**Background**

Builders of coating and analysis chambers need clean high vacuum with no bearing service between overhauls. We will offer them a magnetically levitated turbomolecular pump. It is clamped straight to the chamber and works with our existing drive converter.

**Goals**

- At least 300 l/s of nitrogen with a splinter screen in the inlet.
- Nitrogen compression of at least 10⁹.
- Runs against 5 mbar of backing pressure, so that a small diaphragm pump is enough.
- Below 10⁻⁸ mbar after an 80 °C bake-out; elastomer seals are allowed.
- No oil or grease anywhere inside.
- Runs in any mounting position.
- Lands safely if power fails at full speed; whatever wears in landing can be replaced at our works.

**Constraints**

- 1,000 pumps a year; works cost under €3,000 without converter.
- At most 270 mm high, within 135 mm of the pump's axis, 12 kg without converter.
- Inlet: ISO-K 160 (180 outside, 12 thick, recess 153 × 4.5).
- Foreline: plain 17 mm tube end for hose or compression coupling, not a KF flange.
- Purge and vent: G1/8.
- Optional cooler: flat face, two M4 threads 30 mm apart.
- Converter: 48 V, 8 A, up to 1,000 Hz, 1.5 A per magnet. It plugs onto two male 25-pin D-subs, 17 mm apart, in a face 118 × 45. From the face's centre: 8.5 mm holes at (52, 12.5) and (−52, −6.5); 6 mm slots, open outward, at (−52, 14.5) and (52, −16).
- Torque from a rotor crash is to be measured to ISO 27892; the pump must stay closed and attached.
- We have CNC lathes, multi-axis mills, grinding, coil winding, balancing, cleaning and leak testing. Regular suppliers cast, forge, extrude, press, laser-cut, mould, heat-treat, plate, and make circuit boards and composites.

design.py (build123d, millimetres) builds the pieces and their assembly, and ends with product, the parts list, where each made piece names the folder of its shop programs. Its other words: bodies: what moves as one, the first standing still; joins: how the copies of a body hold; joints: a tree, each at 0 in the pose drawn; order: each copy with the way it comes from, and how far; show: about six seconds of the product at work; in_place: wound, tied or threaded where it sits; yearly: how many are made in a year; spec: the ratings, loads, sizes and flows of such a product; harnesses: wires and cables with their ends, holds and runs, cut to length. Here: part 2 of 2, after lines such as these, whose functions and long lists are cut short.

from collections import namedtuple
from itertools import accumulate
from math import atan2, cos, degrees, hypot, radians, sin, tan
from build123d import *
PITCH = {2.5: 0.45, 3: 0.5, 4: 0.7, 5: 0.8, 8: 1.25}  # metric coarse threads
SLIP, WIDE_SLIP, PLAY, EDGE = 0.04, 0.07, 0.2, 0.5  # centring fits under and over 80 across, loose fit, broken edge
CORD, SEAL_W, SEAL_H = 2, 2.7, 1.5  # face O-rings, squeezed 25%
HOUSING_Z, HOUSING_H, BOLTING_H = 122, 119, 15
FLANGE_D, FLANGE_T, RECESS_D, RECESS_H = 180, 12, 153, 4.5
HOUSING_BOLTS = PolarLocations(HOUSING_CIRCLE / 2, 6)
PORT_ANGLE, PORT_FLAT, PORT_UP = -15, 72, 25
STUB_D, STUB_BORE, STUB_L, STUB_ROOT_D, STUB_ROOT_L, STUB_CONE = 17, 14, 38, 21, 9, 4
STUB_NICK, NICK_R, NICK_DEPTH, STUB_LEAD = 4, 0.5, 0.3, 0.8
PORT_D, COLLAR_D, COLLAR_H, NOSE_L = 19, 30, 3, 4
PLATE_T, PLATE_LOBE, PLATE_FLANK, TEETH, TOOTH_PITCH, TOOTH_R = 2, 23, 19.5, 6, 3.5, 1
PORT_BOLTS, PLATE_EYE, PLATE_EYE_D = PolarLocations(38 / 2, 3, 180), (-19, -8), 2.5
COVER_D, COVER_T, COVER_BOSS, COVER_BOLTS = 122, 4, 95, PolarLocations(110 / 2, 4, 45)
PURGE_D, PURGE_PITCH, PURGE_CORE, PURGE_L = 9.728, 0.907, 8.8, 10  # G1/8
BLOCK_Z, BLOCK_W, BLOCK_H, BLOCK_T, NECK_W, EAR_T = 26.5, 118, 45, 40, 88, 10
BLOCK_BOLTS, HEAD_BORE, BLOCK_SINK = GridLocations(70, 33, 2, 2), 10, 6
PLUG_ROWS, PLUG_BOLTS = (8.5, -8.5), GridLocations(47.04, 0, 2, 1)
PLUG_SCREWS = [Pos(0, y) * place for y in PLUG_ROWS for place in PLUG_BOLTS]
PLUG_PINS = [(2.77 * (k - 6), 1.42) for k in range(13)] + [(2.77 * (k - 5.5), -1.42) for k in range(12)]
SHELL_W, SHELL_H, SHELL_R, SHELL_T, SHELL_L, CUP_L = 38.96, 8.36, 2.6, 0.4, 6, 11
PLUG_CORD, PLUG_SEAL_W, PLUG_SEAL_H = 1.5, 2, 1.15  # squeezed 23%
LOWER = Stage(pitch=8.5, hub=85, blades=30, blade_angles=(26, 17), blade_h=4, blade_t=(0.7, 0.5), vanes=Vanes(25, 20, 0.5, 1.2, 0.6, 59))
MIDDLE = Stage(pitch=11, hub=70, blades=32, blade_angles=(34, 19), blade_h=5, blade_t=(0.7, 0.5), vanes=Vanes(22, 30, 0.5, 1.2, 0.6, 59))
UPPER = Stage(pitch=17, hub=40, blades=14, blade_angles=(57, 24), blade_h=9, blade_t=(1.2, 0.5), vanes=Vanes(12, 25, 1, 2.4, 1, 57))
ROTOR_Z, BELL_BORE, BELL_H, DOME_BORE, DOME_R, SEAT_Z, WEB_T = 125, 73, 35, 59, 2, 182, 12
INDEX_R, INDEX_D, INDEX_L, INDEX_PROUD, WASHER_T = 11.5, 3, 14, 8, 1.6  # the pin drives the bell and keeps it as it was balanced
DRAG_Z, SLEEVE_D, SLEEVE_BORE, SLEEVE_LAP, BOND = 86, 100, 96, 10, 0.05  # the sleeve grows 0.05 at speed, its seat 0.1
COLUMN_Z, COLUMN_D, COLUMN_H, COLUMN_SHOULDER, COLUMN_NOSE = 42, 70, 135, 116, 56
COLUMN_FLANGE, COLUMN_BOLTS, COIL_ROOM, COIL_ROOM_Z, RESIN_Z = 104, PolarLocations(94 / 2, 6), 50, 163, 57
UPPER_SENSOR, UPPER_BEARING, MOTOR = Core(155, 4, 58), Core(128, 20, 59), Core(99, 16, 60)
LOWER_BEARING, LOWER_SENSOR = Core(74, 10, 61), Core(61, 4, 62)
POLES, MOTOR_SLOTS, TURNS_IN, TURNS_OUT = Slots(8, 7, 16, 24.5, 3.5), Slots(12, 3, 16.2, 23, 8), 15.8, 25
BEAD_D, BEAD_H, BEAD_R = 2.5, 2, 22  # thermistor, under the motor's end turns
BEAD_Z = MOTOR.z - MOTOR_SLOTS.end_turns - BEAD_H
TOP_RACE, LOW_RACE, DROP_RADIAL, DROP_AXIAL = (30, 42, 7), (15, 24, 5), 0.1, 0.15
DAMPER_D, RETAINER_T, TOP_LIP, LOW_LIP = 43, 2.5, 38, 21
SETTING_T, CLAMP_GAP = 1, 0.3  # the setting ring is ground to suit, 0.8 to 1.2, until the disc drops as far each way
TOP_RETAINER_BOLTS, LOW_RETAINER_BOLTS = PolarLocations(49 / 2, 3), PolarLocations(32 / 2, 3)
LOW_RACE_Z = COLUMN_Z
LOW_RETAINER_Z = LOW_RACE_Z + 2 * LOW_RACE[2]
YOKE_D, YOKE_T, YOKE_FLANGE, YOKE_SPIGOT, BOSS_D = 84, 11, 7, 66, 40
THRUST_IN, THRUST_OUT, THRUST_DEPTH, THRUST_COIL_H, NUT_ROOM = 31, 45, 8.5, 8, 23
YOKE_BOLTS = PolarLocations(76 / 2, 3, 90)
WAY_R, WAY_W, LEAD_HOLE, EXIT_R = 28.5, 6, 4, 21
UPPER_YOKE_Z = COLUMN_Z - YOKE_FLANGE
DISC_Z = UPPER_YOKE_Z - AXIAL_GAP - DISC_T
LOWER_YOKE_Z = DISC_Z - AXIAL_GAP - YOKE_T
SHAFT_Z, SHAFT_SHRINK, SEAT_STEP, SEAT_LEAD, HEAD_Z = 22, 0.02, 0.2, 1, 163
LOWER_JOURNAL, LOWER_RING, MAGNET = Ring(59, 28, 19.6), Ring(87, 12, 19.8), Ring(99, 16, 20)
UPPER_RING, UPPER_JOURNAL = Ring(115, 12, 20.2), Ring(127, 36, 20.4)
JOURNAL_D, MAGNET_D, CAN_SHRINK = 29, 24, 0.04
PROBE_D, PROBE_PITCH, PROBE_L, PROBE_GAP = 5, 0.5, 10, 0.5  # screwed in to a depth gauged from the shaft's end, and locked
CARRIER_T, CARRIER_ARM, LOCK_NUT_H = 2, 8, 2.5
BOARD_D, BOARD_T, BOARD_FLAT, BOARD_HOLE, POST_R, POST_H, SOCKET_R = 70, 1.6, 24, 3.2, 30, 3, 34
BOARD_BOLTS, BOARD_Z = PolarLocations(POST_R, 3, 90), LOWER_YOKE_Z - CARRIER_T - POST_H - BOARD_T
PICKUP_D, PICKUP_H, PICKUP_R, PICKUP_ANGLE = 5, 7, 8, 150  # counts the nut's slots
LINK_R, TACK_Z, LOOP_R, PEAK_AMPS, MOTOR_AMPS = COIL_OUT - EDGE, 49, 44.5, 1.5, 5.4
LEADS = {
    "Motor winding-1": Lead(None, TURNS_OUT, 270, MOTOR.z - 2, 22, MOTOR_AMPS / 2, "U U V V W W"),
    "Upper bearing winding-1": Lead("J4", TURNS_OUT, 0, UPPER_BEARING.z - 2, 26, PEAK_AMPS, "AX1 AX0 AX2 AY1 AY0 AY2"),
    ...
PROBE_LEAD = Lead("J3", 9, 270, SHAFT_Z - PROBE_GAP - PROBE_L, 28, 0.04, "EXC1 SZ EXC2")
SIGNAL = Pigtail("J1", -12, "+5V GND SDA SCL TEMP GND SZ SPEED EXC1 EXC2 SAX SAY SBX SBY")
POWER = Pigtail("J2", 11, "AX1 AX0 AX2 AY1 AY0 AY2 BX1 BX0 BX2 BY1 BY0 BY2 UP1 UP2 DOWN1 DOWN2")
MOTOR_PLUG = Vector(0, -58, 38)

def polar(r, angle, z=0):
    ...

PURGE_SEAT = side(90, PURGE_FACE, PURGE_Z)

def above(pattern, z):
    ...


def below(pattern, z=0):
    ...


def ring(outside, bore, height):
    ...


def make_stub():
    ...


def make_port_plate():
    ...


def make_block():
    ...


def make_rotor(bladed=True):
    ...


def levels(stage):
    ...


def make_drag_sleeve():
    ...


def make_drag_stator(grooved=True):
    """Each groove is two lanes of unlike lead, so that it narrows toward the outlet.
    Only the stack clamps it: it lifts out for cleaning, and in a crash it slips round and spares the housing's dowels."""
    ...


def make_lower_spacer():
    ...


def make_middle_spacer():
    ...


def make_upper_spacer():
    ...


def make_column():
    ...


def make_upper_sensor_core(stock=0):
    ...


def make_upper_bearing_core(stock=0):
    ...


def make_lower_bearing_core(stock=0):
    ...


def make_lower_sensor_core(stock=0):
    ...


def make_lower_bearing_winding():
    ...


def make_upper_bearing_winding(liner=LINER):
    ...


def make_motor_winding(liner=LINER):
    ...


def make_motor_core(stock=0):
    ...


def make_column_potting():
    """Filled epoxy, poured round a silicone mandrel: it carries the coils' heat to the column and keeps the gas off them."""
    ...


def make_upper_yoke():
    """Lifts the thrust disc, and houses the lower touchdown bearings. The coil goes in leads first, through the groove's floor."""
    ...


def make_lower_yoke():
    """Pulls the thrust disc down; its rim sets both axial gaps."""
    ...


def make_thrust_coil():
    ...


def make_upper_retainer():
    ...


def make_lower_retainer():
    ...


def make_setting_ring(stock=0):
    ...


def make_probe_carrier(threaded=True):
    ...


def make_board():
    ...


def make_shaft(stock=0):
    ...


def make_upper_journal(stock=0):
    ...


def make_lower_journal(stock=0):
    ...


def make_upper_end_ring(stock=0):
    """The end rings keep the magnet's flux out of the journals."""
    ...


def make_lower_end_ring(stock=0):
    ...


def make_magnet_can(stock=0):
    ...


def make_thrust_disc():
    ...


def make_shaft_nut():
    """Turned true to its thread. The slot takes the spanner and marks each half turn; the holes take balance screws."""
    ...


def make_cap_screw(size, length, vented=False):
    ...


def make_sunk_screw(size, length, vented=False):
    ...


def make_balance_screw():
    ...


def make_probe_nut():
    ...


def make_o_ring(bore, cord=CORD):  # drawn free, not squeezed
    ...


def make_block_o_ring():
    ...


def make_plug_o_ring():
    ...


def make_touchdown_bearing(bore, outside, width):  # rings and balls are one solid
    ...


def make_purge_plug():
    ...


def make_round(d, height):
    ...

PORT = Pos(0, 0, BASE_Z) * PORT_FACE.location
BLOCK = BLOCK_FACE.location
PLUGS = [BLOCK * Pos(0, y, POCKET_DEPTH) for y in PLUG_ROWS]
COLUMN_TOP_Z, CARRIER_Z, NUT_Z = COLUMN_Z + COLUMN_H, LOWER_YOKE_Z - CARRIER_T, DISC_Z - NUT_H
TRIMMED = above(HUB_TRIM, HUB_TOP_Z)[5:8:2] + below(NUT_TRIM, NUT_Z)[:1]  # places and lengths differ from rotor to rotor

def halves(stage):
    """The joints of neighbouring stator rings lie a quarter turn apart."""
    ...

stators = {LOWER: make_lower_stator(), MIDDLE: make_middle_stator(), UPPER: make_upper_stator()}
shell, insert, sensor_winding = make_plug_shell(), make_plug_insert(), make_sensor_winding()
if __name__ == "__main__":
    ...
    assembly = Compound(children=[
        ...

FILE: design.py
        *[at * make_sunk_screw(4, 12) for at in below(COVER_BOLTS)],  # Cover screw
        PURGE_SEAT.location * ring(13.5, 10, 1),  # Purge seal-1
        PURGE_SEAT.offset(1).location * make_purge_plug(),  # Purge plug-1
        PORT * make_stub(),  # Foreline stub-1
        PORT * Pos(0, 0, -COLLAR_H - SEAL_H / 2) * make_o_ring(PORT_D),  # Port O-ring-1
        PORT * make_port_plate(),  # Port plate-1
        *[PORT * at * make_cap_screw(4, 10) for at in above(PORT_BOLTS, PLATE_T)],  # Port screw
        BLOCK * make_block(),  # Connector block-1
        BLOCK * Pos(0, 0, SEAL_H / 2) * make_block_o_ring(),  # Block O-ring-1
        *[BLOCK * at * make_cap_screw(5, 45) for at in above(BLOCK_BOLTS, BLOCK_T - BLOCK_SINK)],  # Block screw
        BLOCK * above(BLOCK_BOLTS, BLOCK_T - 1)[-1] * make_round(HEAD_BORE - EDGE, 1),  # Tamper seal-1
        *[at * shell for at in PLUGS],  # D-sub shell
        *[at * insert for at in PLUGS],  # D-sub insert
        *[BLOCK * at * make_sunk_screw(3, 10) for at in above(PLUG_SCREWS, BLOCK_T)],  # D-sub screw
        *[at * Pos(0, 0, -PLUG_SEAL_H / 2) * make_plug_o_ring() for at in PLUGS],  # Plug O-ring
        Pos(0, 0, DRAG_Z) * make_drag_stator(),  # Drag stator-1
        *[at * stators[LOWER] for at in halves(LOWER)],  # Lower stator half
        *[at * stators[MIDDLE] for at in halves(MIDDLE)],  # Middle stator half
        *[at * stators[UPPER] for at in halves(UPPER)],  # Upper stator half
        *[Pos(0, 0, z + LOWER.vanes.sheet) * make_lower_spacer() for z in levels(LOWER)],  # Lower spacer
        *[Pos(0, 0, z + MIDDLE.vanes.sheet) * make_middle_spacer() for z in levels(MIDDLE)],  # Middle spacer
        *[Pos(0, 0, z + UPPER.vanes.sheet) * make_upper_spacer() for z in levels(UPPER)],  # Upper spacer
        Pos(0, 0, COLUMN_Z) * make_column(),  # Column-1
        *[at * make_cap_screw(4, 14, vented=True) for at in below(COLUMN_BOLTS, COLUMN_Z)],  # Column screw
        Pos(0, 0, UPPER_SENSOR.z) * make_upper_sensor_core(),  # Upper sensor core-1
        Pos(0, 0, UPPER_SENSOR.z) * sensor_winding,  # Sensor winding-1
        Pos(0, 0, UPPER_BEARING.z) * make_upper_bearing_core(),  # Upper bearing core-1
        Pos(0, 0, UPPER_BEARING.z) * make_upper_bearing_winding(),  # Upper bearing winding-1
        Pos(0, 0, MOTOR.z) * make_motor_core(),  # Motor core-1
        Pos(0, 0, MOTOR.z) * make_motor_winding(),  # Motor winding-1
        Pos(polar(BEAD_R, LEADS["Thermistor-1"].angle, BEAD_Z)) * make_round(BEAD_D, BEAD_H),  # Thermistor-1
        Pos(0, 0, LOWER_BEARING.z) * make_lower_bearing_core(),  # Lower bearing core-1
        Pos(0, 0, LOWER_BEARING.z) * make_lower_bearing_winding(),  # Lower bearing winding-1
        Pos(0, 0, LOWER_SENSOR.z) * make_lower_sensor_core(),  # Lower sensor core-1
        Pos(0, 0, LOWER_SENSOR.z) * sensor_winding,  # Sensor winding-2
        Pos(0, 0, RESIN_Z) * make_column_potting(),  # Column potting-1
        Pos(0, 0, COLUMN_TOP_Z - TOP_RACE[2]) * ring(DAMPER_D, *TOP_RACE[1:]),  # Damping ring-1
        Pos(0, 0, COLUMN_TOP_Z - TOP_RACE[2]) * make_touchdown_bearing(*TOP_RACE),  # Upper touchdown bearing-1
        Pos(0, 0, COLUMN_TOP_Z) * make_upper_retainer(),  # Upper retainer-1
        *[at * make_sunk_screw(2.5, 8, vented=True) for at in above(TOP_RETAINER_BOLTS, COLUMN_TOP_Z + RETAINER_T)],  # Upper retainer screw
        Pos(0, 0, LOW_RACE_Z - SETTING_T) * make_setting_ring(),  # Setting ring-1
        *[Pos(0, 0, LOW_RACE_Z + z) * make_touchdown_bearing(*LOW_RACE) for z in (0, LOW_RACE[2])],  # Lower touchdown bearing
        Pos(0, 0, LOW_RETAINER_Z) * make_lower_retainer(),  # Lower retainer-1
        *[at * make_sunk_screw(2.5, 6, vented=True) for at in above(LOW_RETAINER_BOLTS, LOW_RETAINER_Z + RETAINER_T)],  # Lower retainer screw
        Pos(0, 0, UPPER_YOKE_Z) * make_upper_yoke(),  # Upper yoke-1
        Pos(0, 0, UPPER_YOKE_Z + THRUST_DEPTH - THRUST_COIL_H) * make_thrust_coil(),  # Thrust coil-1
        Pos(0, 0, LOWER_YOKE_Z) * make_lower_yoke(),  # Lower yoke-1
        Pos(0, 0, LOWER_YOKE_Z + YOKE_T - THRUST_DEPTH) * make_thrust_coil(),  # Thrust coil-2
        *[at * make_cap_screw(4, 30) for at in below(YOKE_BOLTS, LOWER_YOKE_Z)],  # Yoke screw
        Pos(0, 0, CARRIER_Z) * make_probe_carrier(),  # Probe carrier-1
        Pos(0, 0, PROBE_LEAD.z) * make_round(PROBE_D, PROBE_L),  # Axial probe-1
        Pos(0, 0, CARRIER_Z - LOCK_NUT_H) * make_probe_nut(),  # Probe nut-1
        Pos(0, 0, BOARD_Z) * make_board(),  # Sensor board-1
        Pos(polar(PICKUP_R, PICKUP_ANGLE, BOARD_Z + BOARD_T)) * make_round(PICKUP_D, PICKUP_H),  # Pick-up-1
        *[at * ring(6, BOARD_HOLE, POST_H) for at in above(BOARD_BOLTS, BOARD_Z + BOARD_T)],  # Board spacer
        *[at * make_cap_screw(3, 12, vented=True) for at in below(BOARD_BOLTS, BOARD_Z)],  # Board screw
        Pos(0, 0, SHAFT_Z) * make_shaft(),  # Shaft-1
        Pos(0, 0, UPPER_JOURNAL.z) * make_upper_journal(),  # Upper journal-1
        Pos(0, 0, UPPER_RING.z) * make_upper_end_ring(),  # Upper end ring-1
        Pos(0, 0, MAGNET.z) * ring(MAGNET_D, MAGNET.bore + 2 * BOND, MAGNET.h),  # Motor magnet-1
        Pos(0, 0, MAGNET.z) * make_magnet_can(),  # Magnet can-1
        Pos(0, 0, LOWER_RING.z) * make_lower_end_ring(),  # Lower end ring-1
        Pos(0, 0, LOWER_JOURNAL.z) * make_lower_journal(),  # Lower journal-1
        Pos(0, 0, DISC_Z) * make_thrust_disc(),  # Thrust disc-1
        Pos(0, 0, NUT_Z) * make_shaft_nut(),  # Shaft nut-1
        Pos(INDEX_R, 0, SEAT_Z + INDEX_PROUD - INDEX_L) * ring(INDEX_D, 1.8, INDEX_L),  # Index pin-1
        Pos(0, 0, ROTOR_Z) * make_rotor(),  # Rotor-1
        Pos(0, 0, DRAG_Z) * make_drag_sleeve(),  # Drag sleeve-1
        Pos(0, 0, SEAT_Z + WEB_T) * ring(16, 8.4, WASHER_T),  # Rotor washer-1
        Pos(0, 0, SEAT_Z + WEB_T + WASHER_T) * make_cap_screw(8, 30, vented=True),  # Rotor screw-1
        *[at * make_balance_screw() for at in TRIMMED],  # Balance screw
    ])


def made(folder, material, finish="aluminium", **more):
    return {"folder": folder, "material": material, "finish": finish, **more}


def bought(name, material, finish, grams, **more):
    return {"bought": name, "material": material, "finish": finish, "grams": grams, **more}


def stainless(name, grade=304):
    return {"bought": name, "material": f"stainless steel {grade}", "finish": "stainless steel"}


def o_ring(name):
    return {"bought": name, "material": "rubber FKM", "finish": "black rubber"}


def copies(name, count):
    return [f"{name}-{k + 1}" for k in range(count)]


def put(names, way=None, travel=None):
    step = {"put": [names] if isinstance(names, str) else names}
    return {**step, "from": way, "travel": travel} if way else step


def stack_steps():
    """Each pair of halves slides in between the blade rows, and its spacer comes down over the rotor."""
    for name, stage in (("Lower", LOWER), ("Middle", MIDDLE), ("Upper", UPPER)):
        for k in range(len(levels(stage))):
            yield put(f"{name} stator half-{2 * k + 1}", polar(1, 90 * k + 90), 70)
            yield put(f"{name} stator half-{2 * k + 2}", polar(1, 90 * k - 90), 70)
            yield put(f"{name} spacer-{k + 1}", TOP, 100)


def wires(lead, start, end):
    return [[net, f"{start}.{pin}", f"{end}.{pin}", f"AWG{lead.awg} PTFE {COLOURS[pin % 6]}", lead.amps]
            for pin, net in enumerate(lead.nets.split(), 1)]


def coil_leads(name, lead):
    """PTFE leads, tacked to the column with epoxy and sleeved through the yokes; they loop round the board's edge to their plug."""
    def at(r, z):
        return polar(r, lead.angle, z)

    ends = {"coil": {"on": name, "by": "lead", "at": at(lead.r, lead.z), "out": at(1, -1), "row": polar(1, lead.angle + 90)},
            "plug": {"board": "Sensor board-1", "ref": lead.ref, "out": at(1, 0), "keyed": "it reaches only its own socket"}}
    holds = {"tack": {"by": "glue", "on": "Column-1", "at": at(WAY_R + EDGE, TACK_Z), "along": UNDER, "after": "Column potting-1"}}
    inner, loop = [["coil", at(WAY_R, lead.z - 3), "tack"]], [at(LOOP_R, LOWER_YOKE_Z + 3), at(LOOP_R, BOARD_Z - 2.5)]
    outer = ["tack", at(WAY_R, UPPER_YOKE_Z + 3), *loop]
    if name == "Motor winding-1":
        ends["plug"] = {"on": "Bottom section-1", "by": "Micro-Fit 2x3", "at": MOTOR_PLUG, "out": (-1, 0, 0), "row": BACK, "after": "@feedthrough"}
        outer[1:] = [at(WAY_R, DISC_Z), at(LOOP_R + 2, DISC_Z), MOTOR_PLUG + (-22, 11, -3), MOTOR_PLUG + (-22, 0, 0)]
    elif name == "Thrust coil-1":
        ends["coil"]["out"], holds, inner = TOP, {}, []
        outer[:1] = ["coil", at(lead.r, lead.z + 5), at(WAY_R, lead.z + 5)]
    elif name == "Thrust coil-2":
        ends["coil"]["out"], holds, inner = UNDER, {}, []
        outer[:3] = ["coil", at(lead.r, CARRIER_Z), at(LOOP_R, CARRIER_Z)]
    elif name == "Sensor winding-2":
        holds, inner, outer[:1] = {}, [], ["coil", at(WAY_R, lead.z + lead.r - WAY_R)]
    elif lead.r < TURNS_OUT:
        ends["coil"]["out"], inner = at(1, 0), [["coil", at(WAY_R - EDGE, lead.z), "tack"]]
    ends["plug"]["fitted_in_place"] = True
    runs = [*[{"via": via, "dressed": True} for via in inner], {"via": [*outer, "plug"], "dressed": True, "cover": "white sleeve"}]
    harness = {"name": f"{name} leads", "after": "@board", "ends": ends, "holds": holds, "runs": runs}
    if name.startswith("Sensor"):  # the last pin earths the screen
        cores = [[net, str(pin), str(pin), COLOURS[pin], lead.amps] for pin, net in enumerate(lead.nets.split(), 1)]
        return {**harness, "cables": [{"kind": "5x0.05 screened PTFE cable", "d": 1.8, "from": "coil", "to": "plug", "cores": cores}]}
    return {**harness, "wires": wires(lead, "coil", "plug")}


def probe_leads(lead):
    return {"name": "Axial probe leads", "after": "@board",
            "ends": {"probe": {"on": "Axial probe-1", "by": "lead", "at": (0, 0, lead.z), "out": UNDER, "row": (1, 0, 0)},
                     "pads": {"board": "Sensor board-1", "ref": lead.ref, "out": UNDER}},
            "runs": [{"via": ["probe", (0, 0, lead.z - 4), polar(lead.r, lead.angle, lead.z - 4), "pads"], "dressed": True}],
            "wires": wires(lead, "probe", "pads")}


def pigtail(name, tail, k, count):
    """Soldered into the cups of a D-sub plug, and plugged into the board through the open bottom."""
    insert, back = f"D-sub insert-{k + 1}", PLUGS[k] * Pos(0, 0, -CUP_L)
    return {"name": name, "after": insert,
            "ends": {"cups": {"on": insert, "by": "solder", "at": back.position, "out": BACK,
                              "pins": {str(cup): (back * Pos(PLUG_PINS[cup - 1])).position for cup in CUPS[:count]}},
                     "socket": {"board": "Sensor board-1", "ref": tail.ref, "out": FRONT, "after": "@feedthrough"}}}


def signal_pigtail():
    cores = [[net, str(cup), str(pin), COLOURS[pin % 6], 0.04] for pin, (net, cup) in enumerate(zip(SIGNAL.nets.split(), CUPS), 1)]
    return {**pigtail("Signal pigtail", SIGNAL, 0, len(cores)), "runs": [["cups", 78, "socket"]],
            "cables": [{"kind": "14x0.08 screened PTFE cable", "d": 4, "from": "cups", "to": "socket", "cores": cores}]}


def power_pigtail():
    """Each motor phase takes two pins."""
    motor = LEADS["Motor winding-1"]
    branches = ("socket", POWER.nets, 26, PEAK_AMPS), ("motor", motor.nets, motor.awg, motor.amps)
    pins = [(net, f"{end}.{pin}", awg, amps) for end, nets, awg, amps in branches for pin, net in enumerate(nets.split(), 1)]
    harness = pigtail("Power pigtail", POWER, 1, len(pins))
    harness["ends"]["motor"] = {"on": "Bottom section-1", "by": "Micro-Fit 2x3", "at": MOTOR_PLUG, "out": (1, 0, 0), "row": BACK,
                                "mates": "Motor winding-1 leads.plug", "after": "@feedthrough"}
    return {**harness, "runs": [{"via": ["cups", 75, "socket"], "cover": "twisted"}, {"via": ["cups", 55, "motor"], "cover": "twisted"}],
            "wires": [[net, f"cups.{cup}", to, f"AWG{awg} PTFE {COLOURS[cup % 6]}", amps] for cup, (net, to, awg, amps) in zip(CUPS, pins)]}


CUPS = [(13, 25)[n % 2] - n // 2 for n in range(25)]
COLOURS = ["white", "red", "black", "blue", "yellow", "green"]
ALUMINIUM, VANE_SHEET, CORE_STEEL, COPPER = "aluminium 6061-T6", "aluminium 5052-H32", "electrical steel M270-35A", "copper winding"
TOP, UNDER, FRONT, BACK, PORT_WAY = (0, 0, 1), (0, 0, -1), (0, -1, 0), (0, 1, 0), polar(1, PORT_ANGLE)
WOUND = {"Upper sensor core-1": "Sensor winding-1", "Upper bearing core-1": "Upper bearing winding-1",
         "Motor core-1": "Motor winding-1", "Lower bearing core-1": "Lower bearing winding-1",
         "Lower sensor core-1": "Sensor winding-2"}
FEEDTHROUGH = "hermetic D-sub 25 male plug, glass-sealed to 1e-9 mbar l/s, 5 A solder cups, O-ring flange with blind M3"
SHRUNK = ["Upper journal-1", "Upper end ring-1", "Lower end ring-1", "Lower journal-1"]

product = {
    "name": "Magnetically levitated turbomolecular pump DN 160",
    "yearly": 1000,
    "pieces": {
        "Base": made("base", ALUMINIUM),
        "Housing": made("housing", ALUMINIUM),
        "Bottom section": made("bottom_section", ALUMINIUM),
        "Cover": made("cover", ALUMINIUM),
        "Foreline stub": made("stub", ALUMINIUM),
        "Port plate": made("port_plate", "stainless steel 304", "stainless steel"),
        "Connector block": made("block", ALUMINIUM),
        "Drag stator": made("drag_stator", ALUMINIUM),
        "Lower stator half": made("lower_stator", VANE_SHEET),
        "Middle stator half": made("middle_stator", VANE_SHEET),
        "Upper stator half": made("upper_stator", VANE_SHEET),
        "Lower spacer": made("lower_spacer", ALUMINIUM),
        "Middle spacer": made("middle_spacer", ALUMINIUM),
        "Upper spacer": made("upper_spacer", ALUMINIUM),
        "Column": made("column", ALUMINIUM),
        "Upper sensor core": made("upper_sensor_core", CORE_STEEL, "steel"),
        "Upper bearing core": made("upper_bearing_core", CORE_STEEL, "steel"),
        "Motor core": made("motor_core", CORE_STEEL, "steel"),
        "Lower bearing core": made("lower_bearing_core", CORE_STEEL, "steel"),
        "Lower sensor core": made("lower_sensor_core", CORE_STEEL, "steel"),
        "Sensor winding": made("sensor_winding", COPPER, "copper"),
        "Upper bearing winding": made("upper_bearing_winding", COPPER, "copper"),
        "Motor winding": made("motor_winding", COPPER, "copper"),
        "Lower bearing winding": made("lower_bearing_winding", COPPER, "copper"),
        "Column potting": made("column_potting", "cast epoxy", "#b98a3c plastic"),
        "Thrust coil": made("thrust_coil", COPPER, "copper"),
        "Upper yoke": made("upper_yoke", "mild steel S235", "nickel"),
        "Lower yoke": made("lower_yoke", "mild steel S235", "nickel"),
        "Upper retainer": made("upper_retainer", "stainless steel 304", "stainless steel"),
        "Lower retainer": made("lower_retainer", "stainless steel 304", "stainless steel"),
        "Setting ring": made("setting_ring", "stainless steel 304", "stainless steel"),
        "Probe carrier": made("probe_carrier", "stainless steel 304", "stainless steel"),
        "Sensor board": made("board", "FR4", "green plastic"),
        "Shaft": made("shaft", "alloy steel 42CrMo4", "steel"),
        "Upper journal": made("upper_journal", CORE_STEEL, "steel"),
        "Lower journal": made("lower_journal", CORE_STEEL, "steel"),
        "Upper end ring": made("upper_end_ring", "stainless steel 316", "stainless steel"),
        "Lower end ring": made("lower_end_ring", "stainless steel 316", "stainless steel"),
        "Magnet can": made("magnet_can", "titanium grade 5", "titanium"),
        "Thrust disc": made("thrust_disc", "alloy steel 42CrMo4", "nickel"),
        "Shaft nut": made("shaft_nut", "alloy steel 42CrMo4", "nickel"),
        "Rotor": made("rotor", "aluminium 7075-T6"),
        # The lengthwise ply takes the bending where the sleeve leaves its growing seat
        "Drag sleeve": bought("hoop-wound carbon-fibre epoxy tube 100 x 96 x 49, one lengthwise ply of 0.125 at 0.25 under the outside, "
                              "ground, 127 GPa round the hoop, to 150 C", "hoop-wound carbon fibre CFRP", "black plastic", 47),
        "Motor magnet": bought("SmCo ring magnet 24 x 20.1 x 16, two poles", "magnet SmCo", "nickel", 18),
        "Upper touchdown bearing": bought("full-complement hybrid ceramic ball bearing 30 x 42 x 7, dry", "stainless steel 440C", "steel", 24),
        "Lower touchdown bearing": bought("full-complement hybrid ceramic angular-contact ball bearing 15 x 24 x 5, dry, matched face to face",
                                          "stainless steel 440C", "steel", 7),
        # Drawn as the room between bearing and seat, in which its waves are squeezed
        "Damping ring": bought("corrugated tolerance ring 42 x 43 x 7", "stainless spring steel 301", "stainless steel", 1),
        "Axial probe": bought("inductive gap probe M5 x 0.5 x 10, screened, half bridge with its own reference coil, range 1 mm",
                              "stainless steel 304", "stainless steel", 1.2, threads=[
                                  {"male": True, "d": PROBE_D, "pitch": PROBE_PITCH, "from": [0, 0, 0], "to": [0, 0, PROBE_L]}]),
        "Thermistor": bought("NTC thermistor 10k, glass bead with leads", "glass", "black plastic", 0.03),
        "Pick-up": bought("radial drum-core inductor 5 x 7, 1 mH, unshielded", "ferrite MnZn", "dark grey plastic", 0.6),
        "D-sub shell": bought(FEEDTHROUGH, "stainless steel 304", "stainless steel", 24, threads=[
            {"male": False, "d": 3, "pitch": PITCH[3], "from": at.position, "to": at.position - (0, 0, 5.5)} for at in PLUG_BOLTS]),
        # The insulator and its 25 gold-plated contacts are one piece
        "D-sub insert": bought(FEEDTHROUGH, "glass", "#c9a55c plastic", 8),
        "Tamper seal": bought("self-adhesive tamper seal 9.5 x 1", "PET", "black plastic", 0.1),
        "Purge plug": bought("screw plug DIN908 G1/8, stainless", "stainless steel 304", "stainless steel", 7, threads=[
            {"male": True, "d": PURGE_D, "pitch": PURGE_PITCH, "from": [0, 0, 0], "to": [0, 0, -8]}]),
        "Purge seal": bought("flat sealing ring DIN 7603 10 x 13.5 x 1, copper", "copper", "copper", 0.6),
        "Board spacer": bought("aluminium round spacer M3 x 3, plain, outside 6", ALUMINIUM, "aluminium", 0.2),
        "Housing O-ring": o_ring("ORING 127x3"),
        "Bottom O-ring": o_ring("ORING 104x2"),
        "Cover O-ring": o_ring("ORING 95x2"),
        "Port O-ring": o_ring("ORING 19x2"),
        "Block O-ring": bought("FKM O-ring 57 x 2, laid in an oblong groove", "rubber FKM", "black rubber", 1),
        "Plug O-ring": bought("FKM O-ring 38 x 1.5, laid in an oblong groove", "rubber FKM", "black rubber", 0.4),
        "Housing screw": stainless("ISO4762 M5x25 A4-80", 316),
        "Housing dowel": bought("parallel pin ISO 8734 6 x 28, hardened stainless", "stainless steel 440C", "stainless steel", 6.1),
        "Bottom screw": stainless("ISO4762 M5x50"),
        "Block screw": stainless("ISO4762 M5x45"),
        "Port screw": stainless("ISO4762 M4x10"),
        "Column screw": stainless("ISO4762 M4x14 vented"),
        "Yoke screw": stainless("ISO4762 M4x30"),
        "Rotor screw": stainless("ISO4762 M8x30 A4-80 vented", 316),
        "Rotor washer": stainless("ISO7089 M8 vented"),
        "Index pin": bought("spring pin ISO 8752 3 x 14, stainless", "stainless spring steel 301", "stainless steel", 0.5),
        "Balance screw": stainless("ISO4026 M2.5x4 vented"),
        "Board screw": stainless("ISO4762 M3x12 vented"),
        "Cover screw": stainless("ISO10642 M4x12"),
        "D-sub screw": stainless("ISO10642 M3x10"),
        "Upper retainer screw": stainless("ISO10642 M2.5x8 vented"),
        "Lower retainer screw": stainless("ISO10642 M2.5x6 vented"),
        "Probe nut": stainless("ISO4035 M5x0.5"),
    },
    "bodies": {
        "stator": ["Base-1"],
        "rotor": ["Shaft-1", *SHRUNK, "Motor magnet-1", "Magnet can-1", "Thrust disc-1", "Shaft nut-1",
                  "Index pin-1", "Rotor-1", "Drag sleeve-1", "Rotor washer-1", "Rotor screw-1", *copies("Balance screw", 3)],
    },
    "joins": [
        # Cores and rings are shrink fits; the rotor is chilled in dry ice to go into the shaft
        *[[core, "Column-1", "press"] for core in WOUND],
        *[[winding, core, "glue"] for core, winding in WOUND.items()],  # impregnating varnish over a slot liner
        *[[sleeve, "Shaft-1", "press"] for sleeve in SHRUNK],
        ["Motor magnet-1", "Shaft-1", "glue"], ["Magnet can-1", "Motor magnet-1", "press"], ["Rotor-1", "Shaft-1", "press"],
        ["Shaft nut-1", "Shaft-1", "glue"],  # its thread and those of the balance screws are locked with vacuum epoxy
        ["Balance screw-1", "Rotor-1", "glue"], ["Balance screw-2", "Rotor-1", "glue"], ["Balance screw-3", "Shaft nut-1", "glue"],
        ["Index pin-1", "Shaft-1", "press"], ["Damping ring-1", "Column-1", "press"], ["Upper touchdown bearing-1", "Damping ring-1", "press"],
        *[[dowel, "Base-1", "press"] for dowel in copies("Housing dowel", 6)],
        ["Drag sleeve-1", "Rotor-1", "glue"], ["Thermistor-1", "Motor winding-1", "glue"],
        ["Thrust coil-1", "Upper yoke-1", "glue"], ["Thrust coil-2", "Lower yoke-1", "glue"],
        ["Pick-up-1", "Sensor board-1", "solder"], ["Column potting-1", "Column-1", "glue"], ["Tamper seal-1", "Block screw-4", "glue"],
    ],
    "joints": [{"name": "run", "type": "hinge", "on": "stator", "moves": "rotor", "at": [0, 0, MOTOR.z], "axis": UNDER}],
    "order": [
        *[{"group": core[:-2], "steps": [put(core), {"put": [winding], "in_place": "wound"},
                                         *[put("Thermistor-1", UNDER, 10)] * (core == "Motor core-1")]}
          for core, winding in WOUND.items()],
        {"group": "magnet", "steps": [put("Magnet can-1"), put("Motor magnet-1", TOP, 25)]},
        {"group": "shaft", "steps": [put("Shaft-1"), *[put(name, UNDER, 145) for name in (*SHRUNK[:2], "@magnet", *SHRUNK[2:])],
                                     put("Index pin-1", TOP, 10)]},
        {"group": "upper yoke", "steps": [
            put("Upper yoke-1"), put("Thrust coil-1", UNDER, 15), put("Setting ring-1", TOP, 15),
            put("Lower touchdown bearing-1", TOP, 15), put("Lower touchdown bearing-2", TOP, 15),
            put("Lower retainer-1", TOP, 10), put(copies("Lower retainer screw", 3), TOP, 10)]},
        {"group": "lower yoke", "steps": [put("Lower yoke-1"), put("Thrust coil-2", TOP, 20)]},
        {"group": "probe", "steps": [put("Probe carrier-1"), put("Axial probe-1", TOP, 15), put("Probe nut-1", UNDER, 10)]},
        {"group": "board", "steps": [put("Sensor board-1"), put("Pick-up-1", TOP, 10)]},
        {"group": "spindle", "steps": [
            # A bar through one notch of each core keeps their poles in line as they go in
            put("Column-1"), *[put("@" + core[:-2], UNDER, 130) for core in WOUND], {"put": ["Column potting-1"], "in_place": "poured"},
            put("Damping ring-1", TOP, 15), put("Upper touchdown bearing-1", TOP, 15), put("Upper retainer-1", TOP, 10),
            put(copies("Upper retainer screw", 3), TOP, 15),
            put("@upper yoke", UNDER, 20), put("@shaft", TOP, 165), put("Thrust disc-1", UNDER, 25), put("Shaft nut-1", UNDER, 15),
            put("@lower yoke", UNDER, 20), put(copies("Yoke screw", 3), UNDER, 35), put("@probe", UNDER, 15),
            put(copies("Board spacer", 3), UNDER, 10), put("@board", UNDER, 20), put(copies("Board screw", 3), UNDER, 20)]},
        *[{"group": f"plug {k}", "steps": [put([f"D-sub shell-{k}", f"D-sub insert-{k}"]), put(f"Plug O-ring-{k}", FRONT, 10)]} for k in (1, 2)],
        {"group": "feedthrough", "steps": [
            put("Connector block-1"), put("@plug 1", BACK, 45), put("@plug 2", BACK, 45), put(copies("D-sub screw", 4), FRONT, 15),
            put("Block O-ring-1", BACK, 10)]},
        {"group": "bell", "steps": [put("Rotor-1"), put("Drag sleeve-1", UNDER, 20)]},
        put("Base-1"), put(copies("Housing dowel", 6), TOP, 20),
        put("@spindle", UNDER, 150), put(copies("Column screw", 6), UNDER, 50),
        put("Bottom O-ring-1", UNDER, 50), put("Bottom section-1", UNDER, 55), put(copies("Bottom screw", 4), UNDER, 65),
        put("@feedthrough", FRONT, 30), put(copies("Block screw", 4), FRONT, 55), put("Tamper seal-1", FRONT, 10),
        put("Drag stator-1", TOP, 110), put("@bell", TOP, 110), put("Rotor washer-1", TOP, 40), put("Rotor screw-1", TOP, 70),
        # The whole rotor is spun on its own magnets and trimmed to G1 in two planes, by its own sensors; nothing on it is moved after that
        put(copies("Balance screw", 2), TOP, 10), put("Balance screw-3", UNDER, 30),
        put("Cover O-ring-1", UNDER, 15), put("Cover-1", UNDER, 15), put(copies("Cover screw", 4), UNDER, 20),
        put("Housing O-ring-1", TOP, 105), *stack_steps(),
        put("Housing-1", TOP, 110),
        *[{"put": [screw], "path": [(0, 0, 26), at.position / 4]} for screw, at in zip(copies("Housing screw", 6), HOUSING_BOLTS)],
        put("Port O-ring-1", PORT_WAY, 15), put("Foreline stub-1", PORT_WAY, 20), put("Port plate-1", PORT_WAY, 45),
        put(copies("Port screw", 3), PORT_WAY, 20), put("Purge seal-1", BACK, 10), put("Purge plug-1", BACK, 15),
    ],
    # The leads come with their coils and are threaded through each core as it goes in; their plugs go on after potting
    "harnesses": [*[coil_leads(name, lead) for name, lead in LEADS.items()], probe_leads(PROBE_LEAD), signal_pigtail(), power_pigtail()],
    "show": [{"move": {"run": 180}, "seconds": 2}, {"move": {"run": 1440}, "seconds": 4, "steady": True}],
    "spec": {
        "mates": [["Housing-1", "ISO-K160 flange", [0, 0, HOUSING_Z + HOUSING_H], TOP],
                  ["Foreline stub-1", f"tube {STUB_D}", (PORT * Pos(0, 0, STUB_L)).position, PORT_WAY],
                  ["Bottom section-1", "G1/8", PURGE_SEAT.origin, BACK],
                  *[[shell, "D-sub 25 male"] for shell in copies("D-sub shell", 2)]],
        "vacuum": ["Housing-1", "Base-1", "Bottom section-1", "Cover-1", "Connector block-1", "Foreline stub-1", "Purge plug-1",
                   *copies("D-sub shell", 2), *copies("D-sub insert", 2)],
        "flows": [{"of": "nitrogen", "bar": 0.008, "in": [0, 0, HOUSING_Z + HOUSING_H - 2 * RECESS_H],
                   "out": (PORT * Pos(0, 0, STUB_L - STUB_NICK)).position}],
        "mbar": 1e-8, "bake_c": 80, "rpm": 58800, "volts": 48,
        "watts": 384,  # 8 A into the converter for a run-up of 140 s; about 15 W stay in the pump at speed
        "grams": 10000,  # without the converter
    },
}
